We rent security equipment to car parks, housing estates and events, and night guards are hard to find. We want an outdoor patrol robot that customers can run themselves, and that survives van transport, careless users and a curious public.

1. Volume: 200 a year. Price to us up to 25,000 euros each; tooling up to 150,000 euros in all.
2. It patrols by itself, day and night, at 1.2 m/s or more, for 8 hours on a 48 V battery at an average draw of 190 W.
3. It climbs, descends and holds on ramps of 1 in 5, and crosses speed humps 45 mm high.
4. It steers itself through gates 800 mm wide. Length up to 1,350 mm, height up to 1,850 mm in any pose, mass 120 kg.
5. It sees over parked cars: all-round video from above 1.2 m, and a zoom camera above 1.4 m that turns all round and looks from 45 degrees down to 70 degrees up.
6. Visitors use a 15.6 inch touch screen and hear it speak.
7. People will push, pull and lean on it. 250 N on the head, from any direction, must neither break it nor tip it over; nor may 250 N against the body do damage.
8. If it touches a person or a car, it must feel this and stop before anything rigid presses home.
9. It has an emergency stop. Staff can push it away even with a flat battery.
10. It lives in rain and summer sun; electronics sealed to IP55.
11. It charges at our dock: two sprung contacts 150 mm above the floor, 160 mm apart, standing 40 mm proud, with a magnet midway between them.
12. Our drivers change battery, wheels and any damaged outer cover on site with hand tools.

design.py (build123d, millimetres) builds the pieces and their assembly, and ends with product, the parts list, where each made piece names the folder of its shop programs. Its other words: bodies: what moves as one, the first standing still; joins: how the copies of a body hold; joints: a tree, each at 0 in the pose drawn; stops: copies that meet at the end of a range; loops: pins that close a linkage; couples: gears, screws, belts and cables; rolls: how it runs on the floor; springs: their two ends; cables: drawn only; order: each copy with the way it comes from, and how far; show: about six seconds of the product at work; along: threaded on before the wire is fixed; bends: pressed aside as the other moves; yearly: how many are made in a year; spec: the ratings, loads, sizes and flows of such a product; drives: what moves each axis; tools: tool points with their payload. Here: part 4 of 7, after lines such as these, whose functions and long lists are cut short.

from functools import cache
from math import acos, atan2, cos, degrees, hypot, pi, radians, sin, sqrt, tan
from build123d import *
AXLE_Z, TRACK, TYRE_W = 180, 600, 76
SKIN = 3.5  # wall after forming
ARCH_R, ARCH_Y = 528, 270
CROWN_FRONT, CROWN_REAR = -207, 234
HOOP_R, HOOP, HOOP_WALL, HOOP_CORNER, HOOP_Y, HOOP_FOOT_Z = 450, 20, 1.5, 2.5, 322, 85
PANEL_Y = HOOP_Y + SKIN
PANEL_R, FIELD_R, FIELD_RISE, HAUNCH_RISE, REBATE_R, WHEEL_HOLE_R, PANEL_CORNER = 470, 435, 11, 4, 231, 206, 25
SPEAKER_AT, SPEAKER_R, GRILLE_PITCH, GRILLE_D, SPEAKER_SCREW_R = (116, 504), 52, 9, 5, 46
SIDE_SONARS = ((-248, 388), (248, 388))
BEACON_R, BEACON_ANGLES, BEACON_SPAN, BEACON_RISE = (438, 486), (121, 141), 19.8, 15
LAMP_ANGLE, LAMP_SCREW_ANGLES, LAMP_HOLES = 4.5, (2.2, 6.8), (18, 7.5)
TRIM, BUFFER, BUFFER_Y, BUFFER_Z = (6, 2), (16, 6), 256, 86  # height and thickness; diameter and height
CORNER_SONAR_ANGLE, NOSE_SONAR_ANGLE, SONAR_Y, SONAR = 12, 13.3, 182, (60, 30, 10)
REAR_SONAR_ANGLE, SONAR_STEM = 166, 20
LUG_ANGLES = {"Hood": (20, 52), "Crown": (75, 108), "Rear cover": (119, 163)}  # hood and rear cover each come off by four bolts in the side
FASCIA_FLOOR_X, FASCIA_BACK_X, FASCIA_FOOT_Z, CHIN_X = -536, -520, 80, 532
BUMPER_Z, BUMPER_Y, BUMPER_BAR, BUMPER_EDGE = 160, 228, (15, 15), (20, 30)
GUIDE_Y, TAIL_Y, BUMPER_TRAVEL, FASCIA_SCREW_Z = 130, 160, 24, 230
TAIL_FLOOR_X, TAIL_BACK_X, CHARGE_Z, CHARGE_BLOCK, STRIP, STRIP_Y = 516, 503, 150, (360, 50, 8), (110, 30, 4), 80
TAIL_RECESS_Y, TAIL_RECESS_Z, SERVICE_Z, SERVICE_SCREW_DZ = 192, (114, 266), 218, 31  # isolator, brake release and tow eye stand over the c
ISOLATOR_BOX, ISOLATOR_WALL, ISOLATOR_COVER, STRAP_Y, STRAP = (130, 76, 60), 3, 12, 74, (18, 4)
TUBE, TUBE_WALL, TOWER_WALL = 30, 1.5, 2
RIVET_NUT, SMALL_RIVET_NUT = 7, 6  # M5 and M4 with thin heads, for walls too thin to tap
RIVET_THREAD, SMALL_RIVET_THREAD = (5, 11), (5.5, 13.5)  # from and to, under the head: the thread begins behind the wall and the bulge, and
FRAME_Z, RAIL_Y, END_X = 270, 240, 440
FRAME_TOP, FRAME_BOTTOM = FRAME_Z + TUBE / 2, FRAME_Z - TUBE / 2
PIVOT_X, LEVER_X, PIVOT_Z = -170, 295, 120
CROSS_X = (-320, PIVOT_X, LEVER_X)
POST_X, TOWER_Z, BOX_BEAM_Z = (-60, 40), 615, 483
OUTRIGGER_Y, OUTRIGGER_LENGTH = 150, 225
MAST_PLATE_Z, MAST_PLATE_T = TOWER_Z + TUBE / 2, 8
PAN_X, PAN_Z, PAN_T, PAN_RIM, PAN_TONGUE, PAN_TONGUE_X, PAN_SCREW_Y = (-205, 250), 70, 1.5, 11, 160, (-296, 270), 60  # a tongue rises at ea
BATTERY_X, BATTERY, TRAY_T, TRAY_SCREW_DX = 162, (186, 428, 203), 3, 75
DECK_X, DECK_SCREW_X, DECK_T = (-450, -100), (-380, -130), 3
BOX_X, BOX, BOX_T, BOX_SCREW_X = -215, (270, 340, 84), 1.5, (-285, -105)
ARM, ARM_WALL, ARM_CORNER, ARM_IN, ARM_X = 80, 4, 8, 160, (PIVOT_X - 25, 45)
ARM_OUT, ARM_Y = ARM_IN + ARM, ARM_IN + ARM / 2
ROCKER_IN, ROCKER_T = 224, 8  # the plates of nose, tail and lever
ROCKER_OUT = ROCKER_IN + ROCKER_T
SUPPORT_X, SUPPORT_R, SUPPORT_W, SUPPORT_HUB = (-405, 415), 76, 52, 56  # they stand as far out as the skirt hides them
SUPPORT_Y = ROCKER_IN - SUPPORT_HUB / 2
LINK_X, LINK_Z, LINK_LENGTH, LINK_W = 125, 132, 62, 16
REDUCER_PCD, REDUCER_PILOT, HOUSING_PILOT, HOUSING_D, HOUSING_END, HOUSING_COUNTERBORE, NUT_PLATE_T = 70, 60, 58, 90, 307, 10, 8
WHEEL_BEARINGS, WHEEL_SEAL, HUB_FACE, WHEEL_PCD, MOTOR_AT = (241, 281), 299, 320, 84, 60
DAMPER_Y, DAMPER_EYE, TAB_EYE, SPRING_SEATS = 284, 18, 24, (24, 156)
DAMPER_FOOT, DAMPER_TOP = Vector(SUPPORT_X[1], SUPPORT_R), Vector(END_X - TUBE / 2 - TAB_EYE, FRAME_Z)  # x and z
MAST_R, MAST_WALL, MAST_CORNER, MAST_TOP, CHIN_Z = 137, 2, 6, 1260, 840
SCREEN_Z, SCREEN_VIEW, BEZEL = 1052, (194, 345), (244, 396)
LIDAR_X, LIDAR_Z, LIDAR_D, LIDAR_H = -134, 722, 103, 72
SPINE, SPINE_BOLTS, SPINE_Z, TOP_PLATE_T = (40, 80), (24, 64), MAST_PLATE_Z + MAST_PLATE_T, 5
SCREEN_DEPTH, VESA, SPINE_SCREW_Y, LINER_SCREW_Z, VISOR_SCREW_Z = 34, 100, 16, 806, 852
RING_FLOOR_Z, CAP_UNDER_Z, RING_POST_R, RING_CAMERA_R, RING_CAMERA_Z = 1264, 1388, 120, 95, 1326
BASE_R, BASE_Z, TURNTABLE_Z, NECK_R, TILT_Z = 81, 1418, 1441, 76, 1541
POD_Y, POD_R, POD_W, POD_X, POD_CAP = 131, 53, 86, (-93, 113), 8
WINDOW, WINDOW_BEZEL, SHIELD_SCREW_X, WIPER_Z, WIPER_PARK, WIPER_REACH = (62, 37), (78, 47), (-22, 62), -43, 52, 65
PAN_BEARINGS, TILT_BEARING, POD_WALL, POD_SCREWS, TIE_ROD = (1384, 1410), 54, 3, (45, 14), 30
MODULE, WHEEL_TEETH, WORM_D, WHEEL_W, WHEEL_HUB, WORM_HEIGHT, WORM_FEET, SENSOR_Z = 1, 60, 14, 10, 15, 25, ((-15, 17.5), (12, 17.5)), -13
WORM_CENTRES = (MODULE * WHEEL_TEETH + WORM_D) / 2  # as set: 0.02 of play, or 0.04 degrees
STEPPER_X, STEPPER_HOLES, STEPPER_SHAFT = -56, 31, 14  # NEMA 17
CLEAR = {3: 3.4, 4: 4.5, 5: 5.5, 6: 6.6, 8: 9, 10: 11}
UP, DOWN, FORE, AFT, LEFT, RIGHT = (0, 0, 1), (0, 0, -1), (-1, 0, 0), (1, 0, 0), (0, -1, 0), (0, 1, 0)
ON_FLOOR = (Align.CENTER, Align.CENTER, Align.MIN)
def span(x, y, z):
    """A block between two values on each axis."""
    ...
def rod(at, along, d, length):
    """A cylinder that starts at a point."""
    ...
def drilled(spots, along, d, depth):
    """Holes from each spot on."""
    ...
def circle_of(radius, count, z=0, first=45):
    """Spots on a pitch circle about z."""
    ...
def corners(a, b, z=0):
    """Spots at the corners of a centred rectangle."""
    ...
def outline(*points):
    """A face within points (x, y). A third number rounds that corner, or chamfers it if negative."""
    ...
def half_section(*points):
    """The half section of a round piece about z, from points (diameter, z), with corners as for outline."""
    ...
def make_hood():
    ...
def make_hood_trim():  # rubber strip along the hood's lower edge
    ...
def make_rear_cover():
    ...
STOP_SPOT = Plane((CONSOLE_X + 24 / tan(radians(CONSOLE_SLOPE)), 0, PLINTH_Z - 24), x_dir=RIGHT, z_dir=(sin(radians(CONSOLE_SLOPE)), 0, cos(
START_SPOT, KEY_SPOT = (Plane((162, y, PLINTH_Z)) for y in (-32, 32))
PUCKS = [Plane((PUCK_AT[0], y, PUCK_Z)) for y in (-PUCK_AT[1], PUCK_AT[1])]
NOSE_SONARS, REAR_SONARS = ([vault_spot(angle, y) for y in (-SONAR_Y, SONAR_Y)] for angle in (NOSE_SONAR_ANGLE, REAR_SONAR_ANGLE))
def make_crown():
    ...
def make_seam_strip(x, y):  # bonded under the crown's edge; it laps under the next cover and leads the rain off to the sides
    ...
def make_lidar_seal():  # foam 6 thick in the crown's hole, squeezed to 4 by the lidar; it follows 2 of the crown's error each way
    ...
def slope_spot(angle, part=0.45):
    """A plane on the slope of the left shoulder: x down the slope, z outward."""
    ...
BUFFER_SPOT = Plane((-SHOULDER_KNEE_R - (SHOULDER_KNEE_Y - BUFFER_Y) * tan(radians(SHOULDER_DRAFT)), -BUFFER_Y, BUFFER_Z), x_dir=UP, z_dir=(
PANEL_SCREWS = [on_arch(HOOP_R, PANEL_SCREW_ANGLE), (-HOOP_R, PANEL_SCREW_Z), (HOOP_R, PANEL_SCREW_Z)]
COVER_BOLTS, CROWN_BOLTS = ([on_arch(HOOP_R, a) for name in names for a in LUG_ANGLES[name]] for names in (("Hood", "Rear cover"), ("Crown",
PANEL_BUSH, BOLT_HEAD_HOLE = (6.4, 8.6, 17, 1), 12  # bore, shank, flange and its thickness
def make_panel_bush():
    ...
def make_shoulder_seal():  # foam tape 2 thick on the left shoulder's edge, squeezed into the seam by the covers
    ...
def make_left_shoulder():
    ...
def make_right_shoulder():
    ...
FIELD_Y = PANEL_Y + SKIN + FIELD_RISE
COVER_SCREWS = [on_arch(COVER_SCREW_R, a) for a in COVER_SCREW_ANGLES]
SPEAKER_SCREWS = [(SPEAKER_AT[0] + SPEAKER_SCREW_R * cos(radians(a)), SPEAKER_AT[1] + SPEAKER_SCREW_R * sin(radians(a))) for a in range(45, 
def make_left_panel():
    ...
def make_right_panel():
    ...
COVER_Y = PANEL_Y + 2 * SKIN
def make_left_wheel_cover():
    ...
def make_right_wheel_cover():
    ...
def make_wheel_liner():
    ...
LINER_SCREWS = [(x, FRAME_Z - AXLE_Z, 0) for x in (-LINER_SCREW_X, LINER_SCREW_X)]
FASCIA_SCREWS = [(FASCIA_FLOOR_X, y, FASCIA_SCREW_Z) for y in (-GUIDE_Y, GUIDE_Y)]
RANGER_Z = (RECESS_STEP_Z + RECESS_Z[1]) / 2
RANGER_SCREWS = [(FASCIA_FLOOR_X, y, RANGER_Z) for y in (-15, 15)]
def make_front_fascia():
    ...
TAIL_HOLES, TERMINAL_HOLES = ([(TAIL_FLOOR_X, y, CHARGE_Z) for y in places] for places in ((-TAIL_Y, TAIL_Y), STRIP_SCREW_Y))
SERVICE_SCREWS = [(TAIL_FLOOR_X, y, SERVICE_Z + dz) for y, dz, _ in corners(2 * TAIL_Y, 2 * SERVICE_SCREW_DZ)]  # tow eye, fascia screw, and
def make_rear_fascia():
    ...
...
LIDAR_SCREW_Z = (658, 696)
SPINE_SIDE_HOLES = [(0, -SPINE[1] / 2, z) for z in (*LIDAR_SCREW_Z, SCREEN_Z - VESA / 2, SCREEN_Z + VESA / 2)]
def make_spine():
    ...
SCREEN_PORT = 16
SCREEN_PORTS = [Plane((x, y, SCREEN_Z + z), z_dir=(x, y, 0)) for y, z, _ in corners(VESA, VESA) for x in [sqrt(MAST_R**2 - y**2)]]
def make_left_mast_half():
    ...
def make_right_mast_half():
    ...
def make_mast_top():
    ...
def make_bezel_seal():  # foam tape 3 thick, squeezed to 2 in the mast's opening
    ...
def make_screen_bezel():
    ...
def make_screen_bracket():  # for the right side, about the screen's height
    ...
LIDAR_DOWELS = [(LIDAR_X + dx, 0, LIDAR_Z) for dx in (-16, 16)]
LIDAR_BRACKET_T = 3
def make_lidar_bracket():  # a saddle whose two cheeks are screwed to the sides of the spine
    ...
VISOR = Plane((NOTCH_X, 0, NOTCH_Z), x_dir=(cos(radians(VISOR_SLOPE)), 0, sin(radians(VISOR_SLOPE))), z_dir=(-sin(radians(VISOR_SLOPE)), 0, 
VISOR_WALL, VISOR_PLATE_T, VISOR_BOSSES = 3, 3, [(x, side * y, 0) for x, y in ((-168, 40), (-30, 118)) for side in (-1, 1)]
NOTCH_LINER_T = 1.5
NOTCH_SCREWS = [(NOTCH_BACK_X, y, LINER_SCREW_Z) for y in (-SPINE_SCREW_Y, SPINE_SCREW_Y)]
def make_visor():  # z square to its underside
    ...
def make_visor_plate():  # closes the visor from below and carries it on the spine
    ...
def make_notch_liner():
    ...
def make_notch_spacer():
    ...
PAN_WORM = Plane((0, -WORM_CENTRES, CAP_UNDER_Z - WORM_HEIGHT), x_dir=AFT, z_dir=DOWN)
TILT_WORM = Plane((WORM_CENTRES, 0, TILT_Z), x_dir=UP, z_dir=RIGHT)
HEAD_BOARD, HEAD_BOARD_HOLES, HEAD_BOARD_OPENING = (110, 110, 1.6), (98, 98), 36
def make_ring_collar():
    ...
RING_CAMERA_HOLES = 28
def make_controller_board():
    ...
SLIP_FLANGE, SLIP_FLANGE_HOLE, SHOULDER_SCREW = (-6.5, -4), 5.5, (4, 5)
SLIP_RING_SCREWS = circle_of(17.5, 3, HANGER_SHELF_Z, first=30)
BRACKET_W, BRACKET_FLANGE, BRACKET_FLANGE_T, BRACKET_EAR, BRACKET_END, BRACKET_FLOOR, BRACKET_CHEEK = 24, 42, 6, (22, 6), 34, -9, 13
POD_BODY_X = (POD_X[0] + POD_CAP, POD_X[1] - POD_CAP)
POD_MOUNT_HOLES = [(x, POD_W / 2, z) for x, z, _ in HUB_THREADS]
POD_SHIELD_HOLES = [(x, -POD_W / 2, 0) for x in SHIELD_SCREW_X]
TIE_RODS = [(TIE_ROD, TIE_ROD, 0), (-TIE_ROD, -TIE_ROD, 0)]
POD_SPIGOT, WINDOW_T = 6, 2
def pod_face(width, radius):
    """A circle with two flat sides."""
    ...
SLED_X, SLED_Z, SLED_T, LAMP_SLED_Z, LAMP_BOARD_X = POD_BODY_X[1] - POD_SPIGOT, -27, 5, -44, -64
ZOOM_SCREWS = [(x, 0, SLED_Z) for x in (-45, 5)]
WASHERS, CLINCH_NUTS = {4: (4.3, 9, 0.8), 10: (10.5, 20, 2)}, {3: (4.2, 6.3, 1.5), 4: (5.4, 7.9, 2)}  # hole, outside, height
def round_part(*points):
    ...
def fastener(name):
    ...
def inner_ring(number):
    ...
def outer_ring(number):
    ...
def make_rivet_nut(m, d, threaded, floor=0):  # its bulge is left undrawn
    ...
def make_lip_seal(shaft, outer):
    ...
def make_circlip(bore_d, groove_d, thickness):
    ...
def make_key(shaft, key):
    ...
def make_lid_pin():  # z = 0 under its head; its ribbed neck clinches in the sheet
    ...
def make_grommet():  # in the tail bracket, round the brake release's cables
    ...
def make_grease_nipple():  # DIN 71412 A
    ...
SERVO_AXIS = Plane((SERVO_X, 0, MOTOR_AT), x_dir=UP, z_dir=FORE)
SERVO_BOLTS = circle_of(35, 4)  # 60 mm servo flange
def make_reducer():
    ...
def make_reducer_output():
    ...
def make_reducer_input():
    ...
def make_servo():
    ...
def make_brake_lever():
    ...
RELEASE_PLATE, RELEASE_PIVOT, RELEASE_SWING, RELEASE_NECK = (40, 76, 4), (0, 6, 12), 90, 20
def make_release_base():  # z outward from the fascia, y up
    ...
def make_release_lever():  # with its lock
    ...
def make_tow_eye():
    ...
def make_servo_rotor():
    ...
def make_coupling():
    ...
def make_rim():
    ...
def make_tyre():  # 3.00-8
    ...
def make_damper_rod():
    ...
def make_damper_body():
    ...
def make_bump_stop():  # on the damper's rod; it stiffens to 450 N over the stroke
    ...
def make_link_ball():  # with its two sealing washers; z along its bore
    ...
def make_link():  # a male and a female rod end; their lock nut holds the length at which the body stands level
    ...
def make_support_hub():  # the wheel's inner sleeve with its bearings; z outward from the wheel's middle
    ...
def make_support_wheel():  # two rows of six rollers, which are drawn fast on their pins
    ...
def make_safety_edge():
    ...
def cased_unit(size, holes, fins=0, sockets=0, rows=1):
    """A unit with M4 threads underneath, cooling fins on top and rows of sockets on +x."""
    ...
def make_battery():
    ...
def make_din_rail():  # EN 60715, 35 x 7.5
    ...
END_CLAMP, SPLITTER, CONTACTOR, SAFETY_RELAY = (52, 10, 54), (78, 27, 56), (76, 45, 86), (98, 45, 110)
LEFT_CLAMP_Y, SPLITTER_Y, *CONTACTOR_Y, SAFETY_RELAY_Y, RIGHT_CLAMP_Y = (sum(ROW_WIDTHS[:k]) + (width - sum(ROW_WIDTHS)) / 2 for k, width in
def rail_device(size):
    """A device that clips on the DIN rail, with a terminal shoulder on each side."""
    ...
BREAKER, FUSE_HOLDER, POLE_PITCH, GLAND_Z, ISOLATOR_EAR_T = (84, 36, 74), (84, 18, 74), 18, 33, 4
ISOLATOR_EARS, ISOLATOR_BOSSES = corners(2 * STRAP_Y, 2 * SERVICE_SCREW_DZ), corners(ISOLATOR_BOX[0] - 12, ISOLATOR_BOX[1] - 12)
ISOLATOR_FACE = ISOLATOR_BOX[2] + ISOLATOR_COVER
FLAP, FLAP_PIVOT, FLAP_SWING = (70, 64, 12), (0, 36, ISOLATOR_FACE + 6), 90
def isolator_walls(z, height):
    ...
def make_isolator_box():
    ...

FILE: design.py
def make_isolator_cover():
    (_, y, z), inner, outer = FLAP_PIVOT, FLAP[0] / 2 + 0.2, FLAP[0] / 2 + 6
    with BuildPart() as p:
        add(isolator_walls(ISOLATOR_BOX[2], ISOLATOR_COVER))
        with BuildSketch(Plane.XY.offset(ISOLATOR_FACE)):
            RectangleRounded(*ISOLATOR_BOX[:2], 6)
            Rectangle(BREAKER[0] - 35, 3 * POLE_PITCH + 1, mode=Mode.SUBTRACT)
        extrude(amount=-ISOLATOR_WALL)
        add([*(span(xs, (y - 3.5, y + 8), (ISOLATOR_FACE, z + 10)) for xs in ((-outer, -inner), (inner, outer))), span((-outer, outer), (y + 6, y + 8), (z + 2, z + 10)), rod((-outer, y, z), AFT, 3, 2 * outer)])
        add(drilled(at_z(ISOLATOR_BOSSES, ISOLATOR_FACE), DOWN, CLEAR[3], ISOLATOR_COVER), mode=Mode.SUBTRACT)
    return p.part


def make_isolator_flap():
    (width, height, depth), (_, y, z) = FLAP, FLAP_PIVOT
    with BuildPart() as p:
        with Locations((0, 0, ISOLATOR_FACE)):
            Box(*FLAP, align=ON_FLOOR)
            Box(width - 4, height - 4, depth - 2, align=ON_FLOOR, mode=Mode.SUBTRACT)
        add([rod((-width / 2, y, z), AFT, 7, width), span((-20, 20), (height / 2, y), (z - 2, z + 2))])
        add(rod((-width / 2, y, z), AFT, 3.2, width), mode=Mode.SUBTRACT)
    return p.part


def make_fan():
    with BuildPart() as p:
        with BuildSketch():
            RectangleRounded(FAN, FAN, 4)
            Circle(FAN / 2 - 2, mode=Mode.SUBTRACT)
            Circle(11)
            with PolarLocations(16, 7):
                Rectangle(17, 7, rotation=20)
            with Locations(*corners(FAN_HOLES, FAN_HOLES)):
                Circle(1.5, mode=Mode.SUBTRACT)
        extrude(amount=FAN_DEPTH)
    return p.part


def make_fan_hood():  # open toward its wall and downward; z outward, y up
    half = FAN / 2 + 6
    with BuildPart() as p:
        extrude(Plane.YZ * outline((-half, 0), (half, 0), (half, 20, 12), (-half, 20)), half, both=True)
        extrude(Plane.YZ * outline((-half, 0), (half - 3, 0), (half - 3, 18, 10), (-half, 18)), half - 3, both=True, mode=Mode.SUBTRACT)
    return p.part


def make_entry_frame(entry):  # z outward; its two halves and the slit grommets are drawn as one
    (end, height, depth), count = ENTRY_FRAME, len(GROMMETS[entry])
    with BuildPart() as p:
        with BuildSketch():
            RectangleRounded(GROMMET * count + 2 * end, height, 4)
        extrude(amount=depth)
        with Locations((0, 0, depth)), GridLocations(GROMMET, 0, count, 1):
            Box(GROMMET - 1, GROMMET - 1, 2, mode=Mode.SUBTRACT)
        add([*drilled(entry_screws(entry), UP, CLEAR[4], depth), *(rod(spot, UP, d, depth) for spot, d in entry_leads(entry).values())], mode=Mode.SUBTRACT)
    return p.part


RING_LEADS = {"head": (-7, 8, 5), "network 0": (0, 0, 3.5), **{f"network {k}": (x, y, 3.5) for k, (x, y, _) in enumerate(circle_of(6, 4, first=0), 2)}}  # x, y, diameter


def make_ring_gland():  # shuts the camera ring off from the spine
    with BuildPart() as p:
        add(round_part((0, MAST_TOP), (31, MAST_TOP, -1), (31, RING_FLOOR_Z + 2), (34, RING_FLOOR_Z + 2), (34, RING_FLOOR_Z + 4), (0, RING_FLOOR_Z + 4)))
        add([rod((x, y, MAST_TOP), UP, d, 10) for x, y, d in RING_LEADS.values()], mode=Mode.SUBTRACT)
    return p.part


def blind_grommet(hole, wall):
    return round_part((0, -wall - 1.5), (hole, -wall - 1.5), (hole + 2, -wall), (hole, -wall), (hole, 0), (hole + 3, 0), (hole + 3, 1, 0.6), (0, 1))


def make_sonar():
    length, width, height = SONAR
    with BuildPart() as p:
        with BuildSketch(Plane.XY.offset(0.1)):
            SlotOverall(length, width)
        extrude(amount=height)
        fillet(p.edges().group_by(Axis.Z)[-1], 4)
        with Locations((-14, 0, height), (14, 0, height)):
            Cylinder(8, 2, mode=Mode.SUBTRACT)
        barb = -SKIN - 0.3  # of its sleeve, behind the shell
        add(round_part((0, 0.1), (SONAR_STEM, 0.1), (SONAR_STEM, barb), (SONAR_STEM + 1.5, barb), (SONAR_STEM, barb - 4), (SONAR_STEM, -15.9), (0, -15.9)))
    return p.part


def make_speaker():
    with BuildPart() as p:
        add(round_part((80, 0), (101, 0), (101, 6), (82, 6), (50, 24), (50, 38, -1), (0, 38), (0, 18), (30, 18)))
        add(drilled(circle_of(SPEAKER_SCREW_R, 4), UP, 3, 6), mode=Mode.SUBTRACT)
    return p.part


def make_ranger():
    with BuildPart() as p:
        Box(50, 28, 12, align=ON_FLOOR)
        add(rod((0, -14, 24), RIGHT, 40, 28))
        add(drilled([(y, 0, 0) for _, y, _ in RANGER_SCREWS], UP, 4, 8), mode=Mode.SUBTRACT)
    return p.part


def make_beacon_strip():
    with BuildPart() as p:
        revolve(Rot(0, 0, 91.5 - BEACON_SPAN / 2) * half_section((2 * PANEL_R - 32, 0), (2 * PANEL_R - 4, 0), (2 * PANEL_R - 4, 3), (2 * PANEL_R - 32, 3)), Axis.Z, BEACON_SPAN - 3)
    return p.part


def make_lidar():
    with BuildPart() as p:
        add(round_part((0, 0), (LIDAR_D, 0, -1), (LIDAR_D, 19, -1), (88, 19), (88, 58), (LIDAR_D - 2, 58), (LIDAR_D - 2, LIDAR_H, 4), (0, LIDAR_H)))
        add([rod((0, 0, 0), UP, 6, 9), *drilled([(x - LIDAR_X, y, 0) for x, y, _ in LIDAR_DOWELS], UP, 4.05, 6)], mode=Mode.SUBTRACT)
    return p.part


def make_screen():
    with BuildPart() as p:
        Box(BEZEL[0] - 8, BEZEL[1] - 8, 14, align=(Align.CENTER, Align.CENTER, Align.MAX))
        Box(180, 260, SCREEN_DEPTH, align=(Align.CENTER, Align.CENTER, Align.MAX))
        Box(*SCREEN_VIEW, 0.6, align=ON_FLOOR)
        add(drilled(corners(VESA, VESA, -SCREEN_DEPTH), UP, 4, 8), mode=Mode.SUBTRACT)
    return p.part


def make_ring_camera():
    with BuildPart() as p:
        Box(36, 36, 24, align=ON_FLOOR)
        add(round_part((0, 24), (18, 24), (18, 30), (22, 30), (22, 36, 3), (0, 36)))
        add(drilled([(x, 0, 0) for x in (-RING_CAMERA_HOLES / 2, RING_CAMERA_HOLES / 2)], UP, 3, 6), mode=Mode.SUBTRACT)
    return p.part


STEPPER_LENGTH = 34


def make_stepper():
    with BuildPart() as p:
        Box(42, 42, STEPPER_LENGTH, align=(Align.CENTER, Align.CENTER, Align.MAX))
        chamfer(p.edges().filter_by(Axis.Z), 3.5)
        add(round_part((15, 0), (22, 0), (22, 2), (15, 2)))
        add([rod((0, 0, 0), DOWN, 5.1, 8), rod((0, 0, -7.9), DOWN, 22.2, 18.2), *drilled(corners(STEPPER_HOLES, STEPPER_HOLES), DOWN, 3, 5)], mode=Mode.SUBTRACT)
    return p.part


def make_stepper_rotor():
    with BuildPart() as p:
        add(round_part((0, -26), (22, -26), (22, -8), (4.99, -8), (4.99, STEPPER_SHAFT, -0.3), (0, STEPPER_SHAFT)))
        add(span((-5, -2), (-5, 5), (5, STEPPER_SHAFT)), mode=Mode.SUBTRACT)
    return p.part


def make_slip_ring():
    with BuildPart() as p:
        add(round_part((0, -34), (22, -34), (22, SLIP_FLANGE[0]), (44, SLIP_FLANGE[0]), (44, SLIP_FLANGE[1]), (22, SLIP_FLANGE[1]), (22, 0), (10.1, 0), (10.1, -7.9), (14.2, -7.9), (14.2, -28.1), (0, -28.1)))
        add(drilled(at_z(SLIP_RING_SCREWS, 0), DOWN, SLIP_FLANGE_HOLE, 10), mode=Mode.SUBTRACT)
    return p.part


def make_zoom_camera():
    with BuildPart() as p:
        add([span((-66, 30), (-25, 25), (SLED_Z, -SLED_Z)), rod((-66, 0, 0), FORE, 48, 21)])
        add([rod((-87, 0, 0), AFT, 40, 2), *drilled(ZOOM_SCREWS, UP, 3, 6)], mode=Mode.SUBTRACT)
    return p.part


def make_window_glass():
    with BuildPart() as p:
        extrude(pod_face(*WINDOW), WINDOW_T, dir=UP)
    return p.part


def make_wiper_arm():
    with BuildPart() as p:
        add([rod((0, 0, 1), UP, 9, 6), span((-2, 2), (0, WIPER_REACH - 2), (4, 6)), span((-1, 1), (12, WIPER_REACH), (0.1, 4.5))])
        add(rod((0, 0, 1), UP, 3, 5), mode=Mode.SUBTRACT)
    return p.part

# Places
def at(origin, z=UP, x=None):
    return Plane(origin, x_dir=x, z_dir=z).location


def screwed(spots, way, frame=Location()):
    """Places of screws that point that way from their spots."""
    return [frame * at(spot, -Vector(way)) for spot in spots]


def flipped(plane):
    """A place on the left side, on the right."""
    return Plane(*((v.X, -v.Y, v.Z) for v in (plane.origin, plane.x_dir, plane.z_dir)))


def both_sides(spots, y):
    """Places that face outward at (x, z) on the left, then on the right."""
    return [at((x, side * y, z), (0, side, 0), AFT) for side in (-1, 1) for x, z in spots]


def on_arches(angles, y):
    """Places about the axle whose +y points at an arch angle and whose z points outward: the left ones, then the right."""
    return [at((0, side * y, AXLE_Z), (0, side, 0), (-side * sin(radians(a)), 0, -side * cos(radians(a)))) for side in (-1, 1) for a in angles]


SIDES = [at((0, 0, AXLE_Z), way, AFT) for way in (LEFT, RIGHT)]
ALL_LUG_ANGLES = [a for angles in LUG_ANGLES.values() for a in angles]
ACROSS, UPRIGHT = Rot(0, 0, 90), Rot(0, 90, 0)
RIVET_NUTS = [("Spine-1", spot, FORE) for spot in SPINE_FRONT_HOLES]  # in which piece, where, and facing which way
for k, (side, outer, hoop) in enumerate(((-1, LEFT, "Left hoop-1"), (1, RIGHT, "Right hoop-1")), 1):
    for spots, way in ((RAIL_TOP_HOLES, UP), (RAIL_SIDE_HOLES, outer)):
        RIVET_NUTS += [(f"Rail-{k}", (x, side * (RAIL_Y - y), FRAME_Z + z), way) for x, y, z in spots]
    RIVET_NUTS += [(f"Outrigger-{k}", (OUTRIGGER_X + x, side * OUTRIGGER_Y, BOX_BEAM_Z + z), UP) for x, _, z in OUTRIGGER_HOLES]
    RIVET_NUTS += [(hoop, (x, side * HOOP_Y, z), outer) for x, z in PANEL_SCREWS]
    RIVET_NUTS += [("Spine-1", (x, -side * y, z), outer) for x, y, z in SPINE_SIDE_HOLES]
    RIVET_NUTS += [(f"Nose bracket-{k}", (-BRACKET_BACK_X - NOSE_REACH, side * GUIDE_Y, FASCIA_SCREW_Z), FORE), (f"Tail bracket-{k}", (BRACKET_BACK_X + TAIL_REACH, side * TAIL_Y, CHARGE_Z), AFT)]
    RIVET_NUTS += [(f"Cross tube-{i + 1}", (CROSS_X[i], side * PAN_SCREW_Y, FRAME_BOTTOM), DOWN) for i in (0, 2)]
RIVET_NUTS += [(f"Tail bracket-{1 + (spot[1] > 0)}", (BRACKET_BACK_X + TAIL_REACH, *spot[1:]), AFT) for spot in SERVICE_SCREWS[1:]]
FRAME_NUTS = len(RIVET_NUTS)
RIVET_NUTS += [("Deck-1", spot, UP) for spot in at_z(DIN_FEET, FRAME_TOP + DECK_T)]
DAMPER_WAY = Vector(DAMPER_TOP.X - DAMPER_FOOT.X, 0, DAMPER_TOP.Y - DAMPER_FOOT.Y).normalized()
DAMPERS = [at((DAMPER_FOOT.X, y, DAMPER_FOOT.Y), DAMPER_WAY, Vector(RIGHT).cross(DAMPER_WAY)) for y in (-DAMPER_Y, DAMPER_Y)]
DAMPER_TOPS = both_sides([(DAMPER_TOP.X, DAMPER_TOP.Y)], DAMPER_Y)
SUPPORTS = [place for x in SUPPORT_X for place in both_sides([(x, SUPPORT_R)], 0)]
PIVOTS = [at((x, 0, PIVOT_Z), way, turned) for x, turned in ((PIVOT_X, AFT), (LEVER_X, DOWN)) for way in (LEFT, RIGHT)]  # the levers' grease nipples point up
ROCKER_PLATES, LEVER_PLATES = ([at((x, y, PIVOT_Z), LEFT, AFT) for y in (-ROCKER_IN, ROCKER_OUT)] for x in (PIVOT_X, LEVER_X))
LINK_EYES = both_sides([(LINK_X, LINK_Z), (LINK_X, LINK_Z + LINK_LENGTH)], ROCKER_OUT + LINK_W / 2)
ARM_ENDS = [[at((x, y, AXLE_Z), way, RIGHT) for y in (-ARM_Y, ARM_Y)] for x, way in zip(ARM_X, (FORE, AFT))]
GUIDES = [at((BAR_PAD_X, y, BUMPER_Z), AFT, UP) for y in (-GUIDE_Y, GUIDE_Y)]
CHARGER = at((TAIL_FLOOR_X, 0, CHARGE_Z), AFT, RIGHT)
ISOLATOR, RELEASE = at((BRACKET_BACK_X + STRAP[1], 0, SERVICE_Z), AFT, RIGHT), at((TAIL_FLOOR_X, TAIL_Y, SERVICE_Z), AFT, RIGHT)
DECK, COMPUTER_BOX = Pos(0, 0, FRAME_TOP), Pos(BOX_X, 0, BOX_Z)
ON_DECK, IN_BOX = DECK * Pos(0, 0, DECK_T), COMPUTER_BOX * Pos(0, 0, BOX_T)
SWITCHGEAR = ON_DECK * Pos(DIN_X, 0)
ON_RAIL = SWITCHGEAR * Pos(0, 0, BOX_T)
LID_SCREWS = [box * at(spot, (spot[0], 0, 0)) for box, size in ((COMPUTER_BOX, BOX), (SWITCHGEAR, SWITCH_BOX)) for spot in lid_screws(size)]
ENTRIES = {entry: box * ENTRY_WALLS[entry].location for entry, box in zip(GROMMETS, (COMPUTER_BOX, COMPUTER_BOX, SWITCHGEAR, SWITCHGEAR))}
ENTRY_SCREWS = [place * Pos(spot) for entry, place in ENTRIES.items() for spot in entry_screws(entry)]
FAN_WALLS = [COMPUTER_BOX * at((0, side * BOX[1] / 2, FAN_Z), (0, side, 0), (-side, 0, 0)) for side in (-1, 1)]
FANS = [COMPUTER_BOX * at((0, y, FAN_Z), RIGHT, AFT) for y in (BOX_T - BOX[1] / 2, BOX[1] / 2 - BOX_T - FAN_DEPTH)]  # both blow to the right: one in, one out
CONTACTS = [at(spot, FORE, UP) * Pos(0, 0, SKIN) for spot in TERMINAL_HOLES]
CARRIER = Pos(0, 0, RING_FLOOR_Z)
STANDOFFS = [*(COMPUTER_BOX * Pos(spot) for spot in feet(CONTROLLER_AT, CONTROLLER_HOLES)), *(CARRIER * Pos(spot) for spot in corners(*HEAD_BOARD_HOLES))]
SCREEN = at((SCREEN_X, 0, SCREEN_Z), FORE, LEFT)
SCREEN_SIDES = [Pos(0, 0, SCREEN_Z) * Rot(turn, 0, 0) for turn in (0, 180)]
RING_CAMERAS = [Rot(0, 0, 90 * k) * at((RING_CAMERA_R, 0, RING_CAMERA_Z), AFT, RIGHT) for k in range(4)]
CORNER_SPOTS = lambda angle: [slope_spot(angle).location, flipped(slope_spot(angle)).location]
LAMP_SCREWS = [place * Pos(0, 0, -SKIN) * Rot(180, 0, 0) for side in (0, 1) for place in (CORNER_SPOTS(a)[side] for a in LAMP_SCREW_ANGLES)]
SPEAKERS = [place * Rot(180, 0, 0) for place in both_sides([SPEAKER_AT], FIELD_Y + 3 - SKIN)]
SIDE_SONAR_PLACES = [at((x, side * y, z), (0, side, 0), AFT) for side in (-1, 1) for (x, z), y in zip(SIDE_SONARS, (FIELD_Y, FIELD_Y + HAUNCH_RISE))]
LINERS = [at((0, side * (RAIL_Y + TUBE / 2), AXLE_Z), (0, -side, 0), (side, 0, 0)) for side in (-1, 1)]
WORM_UNITS = [PAN_WORM.location, TILT_WORM.location]
UNIT_FEET = [unit * Pos(spot) for unit in WORM_UNITS for spot in at_z(WORM_FEET, BRACKET_EAR[1] - WORM_HEIGHT)]
WORMS = [unit * at((0, 0, 0), AFT, LEFT) for unit in WORM_UNITS]
WORM_WHEELS = [unit * at((0, -WORM_CENTRES, 0), UP, RIGHT) for unit in WORM_UNITS]
PAN_SHAFT = Rot(0, 0, -90)
TILT_SIDES = [at((0, 0, TILT_Z), way, AFT) for way in (LEFT, RIGHT)]
HEAD_BEARINGS = [*(Pos(0, 0, z) for z in PAN_BEARINGS), *(side * Pos(0, 0, TILT_BEARING) for side in TILT_SIDES)]
PODS = [Pos(0, y, TILT_Z) for y in (-POD_Y, POD_Y)]
POD_BODIES = [PODS[0], PODS[1] * Rot(180, 0, 0)]
POD_FRONTS = [pod * at((POD_BODY_X[0], 0, 0), FORE, LEFT) for pod in PODS]
POD_BACKS = [pod * at((POD_BODY_X[1], 0, 0), AFT, RIGHT) for pod in PODS]
POD_SIDES = lambda spots: [place for pod in POD_BODIES for place in screwed(spots, RIGHT, pod)]
POD_SCREW_SEATS = [place * Pos(0, 0, POD_WALL) for place in POD_SIDES(POD_MOUNT_HOLES)]
DOME_NUT_SEATS = [back * Pos(-x, y, POD_CAP) for back in POD_BACKS for x, y, _ in TIE_RODS]
LAMP_FACE = PODS[0] * at((LAMP_BOARD_X, 0, 0), FORE, LEFT)
WIPER = POD_FRONTS[1] * Pos(0, WIPER_Z, 0)


def copies(part, places):
    return [place * part for place in places]


def out(z, x=0, frames=SIDES):
    """The place z outward along the axle, on both sides."""
    return [frame * Pos(x, 0, z) for frame in frames]


if __name__ == "__main__":
    assembly = Compound(children=[
        *copies(make_rail(), [Pos(0, y, FRAME_Z) for y in (-RAIL_Y, RAIL_Y)]),  # Rail
        *copies(make_end_tube(), [Pos(x, 0, FRAME_Z) * ACROSS for x in (-END_X, END_X)]),  # End tube
        *copies(make_cross_tube(), [*(Pos(x, 0, FRAME_Z) * ACROSS for x in CROSS_X), Pos(POST_X[0], 0, BOX_BEAM_Z) * ACROSS]),  # Cross tube
        *copies(make_post(), [Pos(x, y, FRAME_TOP + POST_LENGTH / 2) * UPRIGHT for x in POST_X for y in (-RAIL_Y, RAIL_Y)]),  # Post
        *copies(make_tower_beam(), [Pos(x, 0, TOWER_Z) * ACROSS for x in POST_X]),  # Tower beam
        *copies(make_outrigger(), [Pos(OUTRIGGER_X, y, BOX_BEAM_Z) for y in (-OUTRIGGER_Y, OUTRIGGER_Y)]),  # Outrigger
        Location() * make_left_hoop(),  # Left hoop-1
        Location() * make_right_hoop(),  # Right hoop-1
        *copies(make_hoop_sleeve(), both_sides(LUG_SPOTS, LUG_PAD_Y[1])),  # Hoop sleeve
        Pos(0, 0, MAST_PLATE_Z) * make_mast_plate(),  # Mast plate-1
        *copies(make_rivet_nut(5, RIVET_NUT, RIVET_THREAD), [at(spot, way) for _, spot, way in RIVET_NUTS]),  # Rivet nut
        *copies(make_outer_lug(), [at((x, y, PIVOT_Z), LEFT, AFT) for x in (PIVOT_X, LEVER_X) for y in (-ARM_OUT - LUG_PLAY, ARM_OUT + LUG_PLAY + LUG_T)]),  # Outer lug
        *copies(make_inner_lug(), [at((x, y, PIVOT_Z), LEFT, AFT) for x in (PIVOT_X, LEVER_X) for y in (-ARM_IN + LUG_PLAY + LUG_T, ARM_IN - LUG_PLAY)]),  # Inner lug
        *copies(make_damper_tab(), [top * Pos(0, 0, z) * Rot(0, 0, -90) for top in DAMPER_TOPS for z in (-TAB_GAP - TAB_T, TAB_GAP)]),  # Damper tab
        *copies(make_nose_bracket(), [Pos(-BRACKET_BACK_X, y, 0) * Rot(0, 0, 180) for y in (-GUIDE_Y, GUIDE_Y)]),  # Nose bracket
        *copies(make_tail_bracket(), [Pos(BRACKET_BACK_X, y, 0) for y in (-TAIL_Y, TAIL_Y)]),  # Tail bracket
        *copies(make_isolator_strap(), [ISOLATOR * Pos(y, 0, -STRAP[1]) for y in (-STRAP_Y, STRAP_Y)]),  # Isolator strap

        *copies(make_swing_arm(), SIDES),  # Swing arm
        *copies(make_pivot_block(), PIVOTS),  # Pivot block
        *copies(make_grease_nipple(), [pivot * at(NIPPLE_SPOT, FORE) for pivot in PIVOTS]),  # Grease nipple
        *copies(make_arm_cap(), ARM_ENDS[0]),  # Arm cap
        *copies(make_rocker_nose(), ROCKER_PLATES),  # Rocker nose
        *copies(make_rocker_tail(), ROCKER_PLATES),  # Rocker tail
        *copies(make_rear_lever(), LEVER_PLATES),  # Rear lever
        *copies(make_link(), [at(eye.position, LEFT, AFT) for eye in LINK_EYES[::2]]),  # Link
        *copies(make_link_ball(), LINK_EYES),  # Link ball
        *copies(fastener("Link bolt"), out(LINK_W / 2, frames=LINK_EYES)),  # Link bolt
        *copies(make_arm_plug(), ARM_ENDS[1]),  # Arm plug
        *copies(make_pivot_bush(), [pivot * place for pivot in PIVOTS for place in (Pos(0, 0, ARM_IN), at((0, 0, ARM_OUT), DOWN))]),  # Pivot bush
        *copies(fastener("Pivot O-ring"), [pivot * Pos(0, 0, z) for pivot in PIVOTS for z in (ARM_IN - LUG_PLAY / 2, ARM_OUT + LUG_PLAY / 2)]),  # Pivot O-ring
        *copies(make_pivot_sleeve(), out(ARM_IN - LUG_PLAY, frames=PIVOTS)),  # Pivot sleeve
        *copies(fastener("Pivot screw"), out(ARM_OUT + LUG_PLAY + LUG_T, frames=PIVOTS)),  # Pivot screw
        *copies(fastener("Pivot nut"), [pivot * at((0, 0, ARM_IN - LUG_PLAY - LUG_T), DOWN) for pivot in PIVOTS]),  # Pivot nut
        *copies(make_reducer(), SIDES),  # Reducer
        *copies(make_reducer_output(), SIDES),  # Reducer output
        *copies(make_reducer_input(), [side * SERVO_AXIS.location for side in SIDES]),  # Reducer input
        *copies(make_servo(), [side * SERVO_AXIS.location for side in SIDES]),  # Servo
        *copies(make_servo_rotor(), [side * SERVO_AXIS.location for side in SIDES]),  # Servo rotor
        *copies(make_brake_lever(), [side * SERVO_AXIS.location for side in SIDES]),  # Brake lever
        *copies(fastener("Servo screw"), [p for side in SIDES for p in screwed(at_z(SERVO_BOLTS, 7), DOWN, side * SERVO_AXIS.location)]),  # Servo screw
        *copies(fastener("Reducer screw"), [p for side in SIDES for p in screwed(at_z(ARM_BOLTS, ARM_IN + ARM_WALL), DOWN, side)]),  # Reducer screw
        *copies(make_nut_plate(), out(ARM_OUT - ARM_WALL - NUT_PLATE_T)),  # Nut plate
        *copies(make_coupling(), SIDES),  # Coupling
        *copies(make_bearing_housing(), SIDES),  # Bearing housing
        *copies(fastener("Housing screw"), [p for side in SIDES for p in screwed(at_z(ARM_BOLTS, HOUSING_END - HOUSING_COUNTERBORE), DOWN, side)]),  # Housing screw
        *copies(make_wheel_shaft(), SIDES),  # Wheel shaft
        *copies(make_key(25, SHAFT_KEY), [side * Pos(0, 0, z) for side in SIDES for z in SHAFT_KEYS]),  # Wheel key
        *copies(inner_ring("6205"), [side * Pos(0, 0, z) for side in SIDES for z in WHEEL_BEARINGS]),  # Wheel bearing inner
        *copies(outer_ring("6205"), [side * Pos(0, 0, z) for side in SIDES for z in WHEEL_BEARINGS]),  # Wheel bearing outer
        *copies(make_bearing_spacer(), out(WHEEL_BEARINGS[0] + 15)),  # Bearing spacer
        *copies(make_circlip(*WHEEL_CLIP_GROOVE[:2], 2), out(WHEEL_CLIP_GROOVE[2])),  # Wheel circlip
        *copies(make_lip_seal(40, 52), out(WHEEL_SEAL)),  # Wheel seal
        *copies(groove(25.1, 33, 0, 1), out(HUB_ENDS[0] - 1)),  # Wheel shim
        *copies(make_wheel_hub(), SIDES),  # Wheel hub
        *copies(make_end_washer(), out(HUB_ENDS[1])),  # End washer
        *copies(fastener("Hub screw"), out(HUB_ENDS[1] + 5)),  # Hub screw
        *copies(make_rim(), SIDES),  # Rim
        *copies(make_tyre(), SIDES),  # Tyre
        *copies(fastener("Wheel bolt"), [p for side in SIDES for p in screwed(at_z(HUB_BOLTS, HUB_FACE + 4), DOWN, side)]),  # Wheel bolt
        *copies(make_damper_body(), DAMPERS),  # Damper body
        *copies(make_damper_rod(), DAMPERS),  # Damper rod
        *copies(round_part((28, 0), (46, 0, -0.5), (46, 8, -1), (28, 8)), out(SPRING_SEATS[1], frames=DAMPERS)),  # Preload ring
        *copies(make_wheel_spring(), out(SPRING_SEATS[0], frames=DAMPERS)),  # Wheel spring
        *copies(make_bump_stop(), DAMPERS),  # Bump stop
        *copies(fastener("Damper bolt"), out(TAB_GAP + TAB_T, frames=DAMPER_TOPS)),  # Damper bolt
        *copies(fastener("Damper nut"), [top * at((0, 0, -TAB_GAP - TAB_T), DOWN) for top in DAMPER_TOPS]),  # Damper nut
        *copies(make_damper_sleeve(), SUPPORTS[2:]),  # Damper sleeve
        *copies(fastener("Damper washer"), out(DAMPER_SLEEVE_END, frames=SUPPORTS[2:])),  # Damper washer
        *copies(make_support_hub(), out(SUPPORT_Y, frames=SUPPORTS)),  # Support hub
        *copies(make_support_wheel(), out(SUPPORT_Y, frames=SUPPORTS)),  # Support wheel
        *copies(fastener("Front axle bolt"), [axle * at((0, 0, ROCKER_IN - SUPPORT_HUB), DOWN) for axle in SUPPORTS[:2]]),  # Front axle bolt
        *copies(fastener("Rear axle bolt"), [axle * at((0, 0, ROCKER_IN - SUPPORT_HUB), DOWN) for axle in SUPPORTS[2:]]),  # Rear axle bolt
        *copies(fastener("Axle nut"), out(ROCKER_OUT, frames=SUPPORTS[:2]) + out(DAMPER_SLEEVE_END + WASHERS[10][2], frames=SUPPORTS[2:])),  # Axle nut

        Location() * make_belly_pan(),  # Belly pan-1
        *copies(fastener("Pan screw"), screwed(PAN_SCREWS, UP)),  # Pan screw
        *copies(make_wheel_liner(), LINERS),  # Wheel liner
        *copies(fastener("Liner screw"), [p for liner in LINERS for p in screwed(at_z(LINER_SCREWS, -SKIN), UP, liner)]),  # Liner screw
        Pos(BATTERY_X, 0, 0) * make_battery_tray(),  # Battery tray-1
        *copies(fastener("Tray screw"), [Pos(BATTERY_X + dx, y, TRAY_TOP) for dx in (-TRAY_SCREW_DX, TRAY_SCREW_DX) for y in (-RAIL_Y, RAIL_Y)]),  # Tray screw
        Pos(BATTERY_X, 0, TRAY_Z) * make_battery(),  # Battery-1
        Pos(BATTERY_X, 0, TRAY_TOP + TUBE / 2) * ACROSS * make_battery_bar(),  # Battery bar-1
        Pos(BATTERY_X, 0, TRAY_TOP - BATTERY_PAD[2]) * make_battery_pad(),  # Battery pad-1
        *copies(fastener("Bar screw"), [Pos(BATTERY_X, y, TRAY_TOP + TUBE_WALL) for y in (-RAIL_Y, RAIL_Y)]),  # Bar screw
        DECK * make_deck(),  # Deck-1
        *copies(fastener("Deck screw"), [ON_DECK * Pos(spot) for spot in DECK_SCREWS]),  # Deck screw
        *copies(cased_unit(DRIVER, DRIVER_HOLES, 9, 5), [ON_DECK * Pos(spot) for spot in DRIVERS]),  # Servo driver
        ON_DECK * Pos(CONVERTERS[0]) * cased_unit(CONVERTER, CONVERTER_HOLES, 7, 2),  # Converter 24 V-1
        ON_DECK * Pos(CONVERTERS[1]) * cased_unit(CONVERTER, CONVERTER_HOLES, 7, 2),  # Converter 12 V-1
        ON_DECK * Pos(CONVERTERS[2]) * cased_unit(CONVERTER, CONVERTER_HOLES, 7, 2),  # Converter 5 V-1
        *copies(fastener("Deck unit screw"), screwed(DECK_FEET, UP, DECK)),  # Deck unit screw
        SWITCHGEAR * make_switch_box(),  # Switch box-1
        SWITCHGEAR * make_switch_lid(),  # Switch lid-1
        SWITCHGEAR * Pos(0, 0, SWITCH_BOX[2] + LID_GAP - LID_GASKET) * make_switch_gasket(),  # Switch gasket-1
        ENTRIES["Front"] * make_entry_frame("Front"),  # Front entry frame-1
        ENTRIES["Rear"] * make_entry_frame("Rear"),  # Rear entry frame-1
        ON_RAIL * make_din_rail(),  # DIN rail-1
        *copies(fastener("Rail screw"), [ON_DECK * Pos(spot) for spot in at_z(DIN_FEET, BOX_T + 1)]),  # Rail screw
        *copies(rail_device(END_CLAMP), [ON_RAIL * Pos(0, y) for y in (LEFT_CLAMP_Y, RIGHT_CLAMP_Y)]),  # End clamp
        ON_RAIL * Pos(0, SPLITTER_Y) * rail_device(SPLITTER),  # Terminal block-1
        *copies(rail_device(CONTACTOR), [ON_RAIL * Pos(0, y) for y in CONTACTOR_Y]),  # Contactor
        ON_RAIL * Pos(0, SAFETY_RELAY_Y) * rail_device(SAFETY_RELAY),  # Safety relay-1
        COMPUTER_BOX * make_computer_box(),  # Computer box-1
        COMPUTER_BOX * make_computer_lid(),  # Computer lid-1
        COMPUTER_BOX * Pos(0, 0, BOX[2] + LID_GAP - LID_GASKET) * make_lid_gasket(),  # Lid gasket-1
        *copies(fastener("Box screw"), [IN_BOX * Pos(spot) for spot in BOX_SCREWS]),  # Box screw
        *copies(fastener("Lid nut"), [place * at((0, 0, -BOX_T), DOWN) for place in LID_SCREWS[:6]]),  # Lid nut
        *copies(fastener("Lid screw"), out(BOX_T + 0.3, frames=LID_SCREWS[:6])),  # Lid screw
        *copies(make_lid_pin(), out(-BOX_T, frames=LID_SCREWS[6:])),  # Lid pin
        IN_BOX * Pos(COMPUTER_AT) * cased_unit(COMPUTER, COMPUTER_HOLES, 12, 6, 2),  # Computer-1
        IN_BOX * Pos(ROUTER_AT) * cased_unit(ROUTER, NETWORK_HOLES, 0, 2, 2),  # Router-1
        IN_BOX * Pos(SWITCH_AT) * cased_unit(SWITCH, NETWORK_HOLES, 0, 3, 3),  # Ethernet switch-1
        IN_BOX * Pos(IMU_AT) * cased_unit(IMU, IMU_HOLES),  # Inertial unit-1
        *copies(fastener("Box unit screw"), screwed(BOX_FEET, UP, COMPUTER_BOX)),  # Box unit screw
        *copies(make_fan(), FANS),  # Fan
        *copies(fastener("Fan screw"), [wall * Pos(spot) for wall in FAN_WALLS for spot in corners(FAN_HOLES, FAN_HOLES)]),  # Fan screw
        *copies(make_fan_hood(), FAN_WALLS),  # Fan hood
        ENTRIES["Left"] * make_entry_frame("Left"),  # Left entry frame-1
        ENTRIES["Right"] * make_entry_frame("Right"),  # Right entry frame-1
        *copies(fastener("Entry nut"), [place * at((0, 0, -BOX_T), DOWN) for place in ENTRY_SCREWS]),  # Entry nut
        *copies(fastener("Entry screw"), out(ENTRY_FRAME[2], frames=ENTRY_SCREWS)),  # Entry screw
        *copies(fastener("Standoff"), STANDOFFS),  # Standoff
        COMPUTER_BOX * Pos(*CONTROLLER_AT, 16) * make_controller_board(),  # Controller board-1
        *copies(fastener("Board screw"), out(16 + CONTROLLER[2], frames=STANDOFFS[:4]) + out(16 + HEAD_BOARD[2], frames=STANDOFFS[4:])),  # Board screw

        Location() * make_front_fascia(),  # Front fascia-1
        *copies(fastener("Fascia screw"), screwed(FASCIA_SCREWS, AFT) + screwed(SERVICE_SCREWS[1:2], FORE)),  # Fascia screw
        at((FASCIA_FLOOR_X, 0, RANGER_Z), FORE, LEFT) * make_ranger(),  # Ranger-1
        *copies(fastener("Ranger screw"), screwed(RANGER_SCREWS, FORE, Pos(SKIN, 0, 0))),  # Ranger screw
        Pos(0, 0, BUMPER_Z - BUMPER_BAR[1] / 2) * make_bumper_bar(),  # Bumper bar-1
        Pos(0, 0, BUMPER_Z) * make_safety_edge(),  # Safety edge-1
        *copies(make_guide_rod(), GUIDES),  # Guide rod
        *copies(fastener("Guide pin"), [Pos(GUIDE_PIN_X, y, BUMPER_Z - GUIDE_PIN[1] / 2) for y in (-GUIDE_Y, GUIDE_Y)]),  # Guide pin
        *copies(make_bumper_spring(), GUIDES),  # Bumper spring
        *copies(make_guide_bush(), [at((x, y, BUMPER_Z), way) for x, way in ((BUSH_X, AFT), (-BRACKET_BACK_X, FORE)) for y in (-GUIDE_Y, GUIDE_Y)]),  # Guide bush
        *copies(groove(6.4, 18, 0, 1.6), out(GUIDE_LENGTH, frames=GUIDES)),  # Guide washer
        *copies(fastener("Guide screw"), out(GUIDE_LENGTH + 1.6, frames=GUIDES)),  # Guide screw
        Location() * make_rear_fascia(),  # Rear fascia-1
        CHARGER * make_charge_block(),  # Charge block-1
        *copies(fastener("Block screw"), screwed(TAIL_HOLES, FORE, Pos(CHARGE_BLOCK[2], 0, 0))),  # Block screw
        *copies(make_charge_strip(), [CHARGER * Pos(y, 0, CHARGE_BLOCK[2]) for y in (-STRIP_Y, STRIP_Y)]),  # Charge strip
        *copies(fastener("Strip screw"), screwed(TERMINAL_HOLES, FORE, Pos(CHARGE_BLOCK[2] + STRIP[2], 0, 0))),  # Strip screw
        *copies(make_contact_sleeve(), out(-CONTACT_SLEEVE[2], frames=CONTACTS)),  # Contact sleeve
        *copies(make_ring_lug(), CONTACTS[::3]),  # Ring lug
        *copies(groove(4.3, 12, 0, 1), CONTACTS[1:3]),  # Contact washer
        *copies(groove(4.3, 9, 0, 1), out(1, frames=CONTACTS)),  # Spring washer
        *copies(fastener("Strip nut"), out(2, frames=CONTACTS)),  # Strip nut
        CHARGER * Pos(0, 0, CHARGE_BLOCK[2]) * round_part((0, -DOCK_SENSOR), (12, -DOCK_SENSOR), (12, 0), (17, 0), (17, 3, -0.5), (0, 3)),  # Dock sensor-1

        CHARGER * at((0, 0, -SKIN), DOWN) * fastener("Dock nut"),  # Dock nut-1
        ISOLATOR * make_isolator_box(),  # Isolator box-1
        *copies(fastener("Isolator screw"), screwed(at_z(ISOLATOR_EARS, ISOLATOR_EAR_T), DOWN, ISOLATOR)),  # Isolator screw
        ISOLATOR * Pos(0, -POLE_PITCH / 2, ISOLATOR_WALL) * rail_device(BREAKER),  # Main breaker-1
        ISOLATOR * Pos(0, POLE_PITCH, ISOLATOR_WALL) * rail_device(FUSE_HOLDER),  # Fuse holder-1
        ISOLATOR * make_isolator_cover(),  # Isolator cover-1
        ISOLATOR * make_isolator_flap(),  # Isolator flap-1
        *copies(fastener("Isolator cover screw"), screwed(at_z(ISOLATOR_BOSSES, ISOLATOR_FACE), DOWN, ISOLATOR)),  # Isolator cover screw
        RELEASE * make_release_base(),  # Release base-1
        RELEASE * make_release_lever(),  # Release lever-1
        at((BRACKET_BACK_X, TAIL_Y, SERVICE_Z), AFT) * make_grommet(),  # Grommet-1
        *copies(fastener("Release screw"), screwed(at_z(STRAP_THREADS, RELEASE_PLATE[2]), DOWN, RELEASE)),  # Release screw
        at(SERVICE_SCREWS[0], AFT, RIGHT) * make_tow_eye(),  # Tow eye-1
        at(SERVICE_SCREWS[0], FORE) * Pos(0, 0, SKIN + BRACKET_T) * fastener("Tow nut"),  # Tow nut-1

        Location() * make_hood(),  # Hood-1
        Location() * make_hood_trim(),  # Hood trim-1
        Location() * make_crown(),  # Crown-1
        Location() * make_rear_cover(),  # Rear cover-1
        *copies(make_cover_lug(), on_arches(ALL_LUG_ANGLES, 0)),  # Cover lug
        *copies(groove(6, 8, -LUG_INSERT, 0), both_sides(LUG_SPOTS, LUG_BOSS_Y + LUG_INSERT)),  # Lug insert
        *copies(fastener("Cover bolt"), both_sides(COVER_BOLTS, PANEL_Y + SKIN + PANEL_BUSH[3])),  # Cover bolt
        *copies(fastener("Crown bolt"), both_sides(CROWN_BOLTS, HOOP_Y)),  # Crown bolt
        Location() * make_seam_strip(CROWN_FRONT, ARCH_Y - 1),  # Front seam strip-1
        Location() * make_seam_strip(CROWN_REAR, LUG_PAD_Y[0] - 2),  # Rear seam strip-1
        Location() * make_lidar_seal(),  # Lidar seal-1
        Location() * make_left_shoulder(),  # Left shoulder-1
        Location() * make_right_shoulder(),  # Right shoulder-1
        Location() * make_left_panel(),  # Left panel-1
        Location() * make_right_panel(),  # Right panel-1
        *copies(make_shoulder_seal(), [Rot(0, 0, turn) for turn in (0, 180)]),  # Shoulder seal
        *copies(round_part((0, 0), (BUFFER[0], 0), (*BUFFER, 5), (0, BUFFER[1])), [BUFFER_SPOT.location, flipped(BUFFER_SPOT).location]),  # Corner buffer
        *copies(make_panel_bush(), [place * Rot(180, 0, 0) for place in both_sides(PANEL_SCREWS + COVER_BOLTS, PANEL_Y + SKIN)]),  # Panel bush
        *copies(fastener("Panel screw"), both_sides(PANEL_SCREWS, PANEL_Y + SKIN + PANEL_BUSH[3])),  # Panel screw
        Location() * make_left_wheel_cover(),  # Left wheel cover-1
        Location() * make_right_wheel_cover(),  # Right wheel cover-1
        *copies(fastener("Cover screw"), both_sides(COVER_SCREWS, COVER_Y)),  # Cover screw
        *copies(make_rivet_nut(4, SMALL_RIVET_NUT, SMALL_RIVET_THREAD, floor=1), both_sides(COVER_SCREWS, PANEL_Y + SKIN) + POD_SIDES(POD_SHIELD_HOLES)),  # Small rivet nut
        *copies(make_speaker(), SPEAKERS),  # Speaker
        *copies(fastener("Speaker screw"), both_sides(SPEAKER_SCREWS, FIELD_Y + 3)),  # Speaker screw
        *copies(make_sonar(), [*(spot.location for spot in NOSE_SONARS + REAR_SONARS), *CORNER_SPOTS(CORNER_SONAR_ANGLE)]),  # Sonar
        *copies(make_sonar(), SIDE_SONAR_PLACES),  # Side sonar
        Location() * make_left_lamp_housing(),  # Left lamp housing-1
        Location() * make_right_lamp_housing(),  # Right lamp housing-1
        Location() * make_left_lamp_lens(),  # Left lamp lens-1
        Location() * make_right_lamp_lens(),  # Right lamp lens-1
        *copies(round_part((0, -16), (16, -16), (16, 4.5, -1), (0, 4.5)), CORNER_SPOTS(LAMP_ANGLE)),  # Corner lamp
        *copies(groove(3.2, 12, 0, 1), LAMP_SCREWS),  # Lamp washer
        *copies(fastener("Lamp screw"), out(1, frames=LAMP_SCREWS)),  # Lamp screw
        *copies(make_beacon_lens(), on_arches([BEACON_ANGLES[0] + BEACON_SPAN / 2], PANEL_Y + SKIN)),  # Blue lens
        *copies(make_beacon_lens(), on_arches([BEACON_ANGLES[1] + BEACON_SPAN / 2], PANEL_Y + SKIN)),  # Red lens
        *copies(make_beacon_strip(), on_arches([a + BEACON_SPAN / 2 for a in BEACON_ANGLES], PANEL_Y + SKIN)),  # Beacon strip
        *copies(round_part((0, -14), (12, -14), (12, 0), (32, 0), (32, 19, 5), (0, 19)), [spot.location for spot in PUCKS]),  # Antenna
        *copies(fastener("Puck nut"), [spot.location * at((0, 0, -SKIN), DOWN) for spot in PUCKS]),  # Puck nut
        START_SPOT.location * round_part((0, -28), (16, -28), (16, 0), (20, 0), (20, 2), (14, 2), (14, 5, 1), (0, 5)),  # Start button-1
        KEY_SPOT.location * round_part((0, -28), (16, -28), (16, 0), (20, 0), (20, 3, 1), (0, 3)),  # Key switch-1
        *copies(groove(16, 21, -SKIN - 4, -SKIN), [START_SPOT.location, KEY_SPOT.location]),  # Switch ring
        STOP_SPOT.location * round_part((0, -40), (22, -40), (22, 0), (28, 0), (28, 8), (18, 8), (18, 12), (36, 12), (36, 22, 7), (0, 22)),  # Stop button-1
        STOP_SPOT.location * groove(22, 28, -SKIN - 6, -SKIN),  # Stop ring-1

        Location() * make_spine(),  # Spine-1
        *copies(fastener("Spine bolt"), screwed(corners(*SPINE_BOLTS, MAST_PLATE_Z), UP)),  # Spine bolt
        Location() * make_lidar_bracket(),  # Lidar bracket-1
        *copies(fastener("Lidar foot screw"), both_sides([(0, z) for z in LIDAR_SCREW_Z], SPINE[1] / 2 + LIDAR_BRACKET_T)),  # Lidar foot screw
        Pos(LIDAR_X, 0, LIDAR_Z) * make_lidar(),  # Lidar-1
        Pos(LIDAR_X, 0, LIDAR_Z) * groove(88, LIDAR_D - 4, 19, 58),  # Lidar window-1
        *copies(fastener("Lidar dowel"), [Pos(spot) for spot in at_z(LIDAR_DOWELS, LIDAR_Z - 3)]),  # Lidar dowel
        at((LIDAR_X, 0, LIDAR_Z - 3), DOWN) * fastener("Lidar screw"),  # Lidar screw-1
        Location() * make_notch_liner(),  # Notch liner-1
        *copies(make_notch_spacer(), [at((x + NOTCH_LINER_T, y, z), AFT) for x, y, z in NOTCH_SCREWS]),  # Notch spacer
        *copies(fastener("Notch screw"), screwed(NOTCH_SCREWS, AFT)),  # Notch screw
        VISOR.location * make_visor(),  # Visor-1
        Location() * make_visor_plate(),  # Visor plate-1
        *copies(fastener("Visor plate screw"), screwed(VISOR_BOSSES, UP, VISOR.location)),  # Visor plate screw
        *copies(fastener("Visor screw"), screwed([(-SPINE[0] / 2 - VISOR_PLATE_T, y, z) for _, y, z in SPINE_FRONT_HOLES if z == VISOR_SCREW_Z], AFT)),  # Visor screw
        SCREEN * make_screen(),  # Screen-1
        SCREEN * make_screen_bezel(),  # Screen bezel-1
        SCREEN * make_bezel_seal(),  # Bezel seal-1
        *copies(blind_grommet(SCREEN_PORT, MAST_WALL), [port.location for port in SCREEN_PORTS]),  # Mast plug
        *copies(make_screen_bracket(), SCREEN_SIDES),  # Screen bracket
        *copies(fastener("Screen screw"), screwed(corners(VESA, VESA, -SCREEN_DEPTH - 2), UP, SCREEN)),  # Screen screw
        *copies(fastener("Screen bracket screw"), [p for side in SCREEN_SIDES for p in screwed([(0, SPINE[1] / 2 + 2, z) for z in (-VESA / 2, VESA / 2)], LEFT, side)]),  # Screen bracket screw
        Location() * make_left_mast_half(),  # Left mast half-1
        Location() * make_right_mast_half(),  # Right mast half-1
        Pos(0, 0, SPINE_TOP) * make_mast_top(),  # Mast top-1
        Location() * make_ring_collar(),  # Ring collar-1
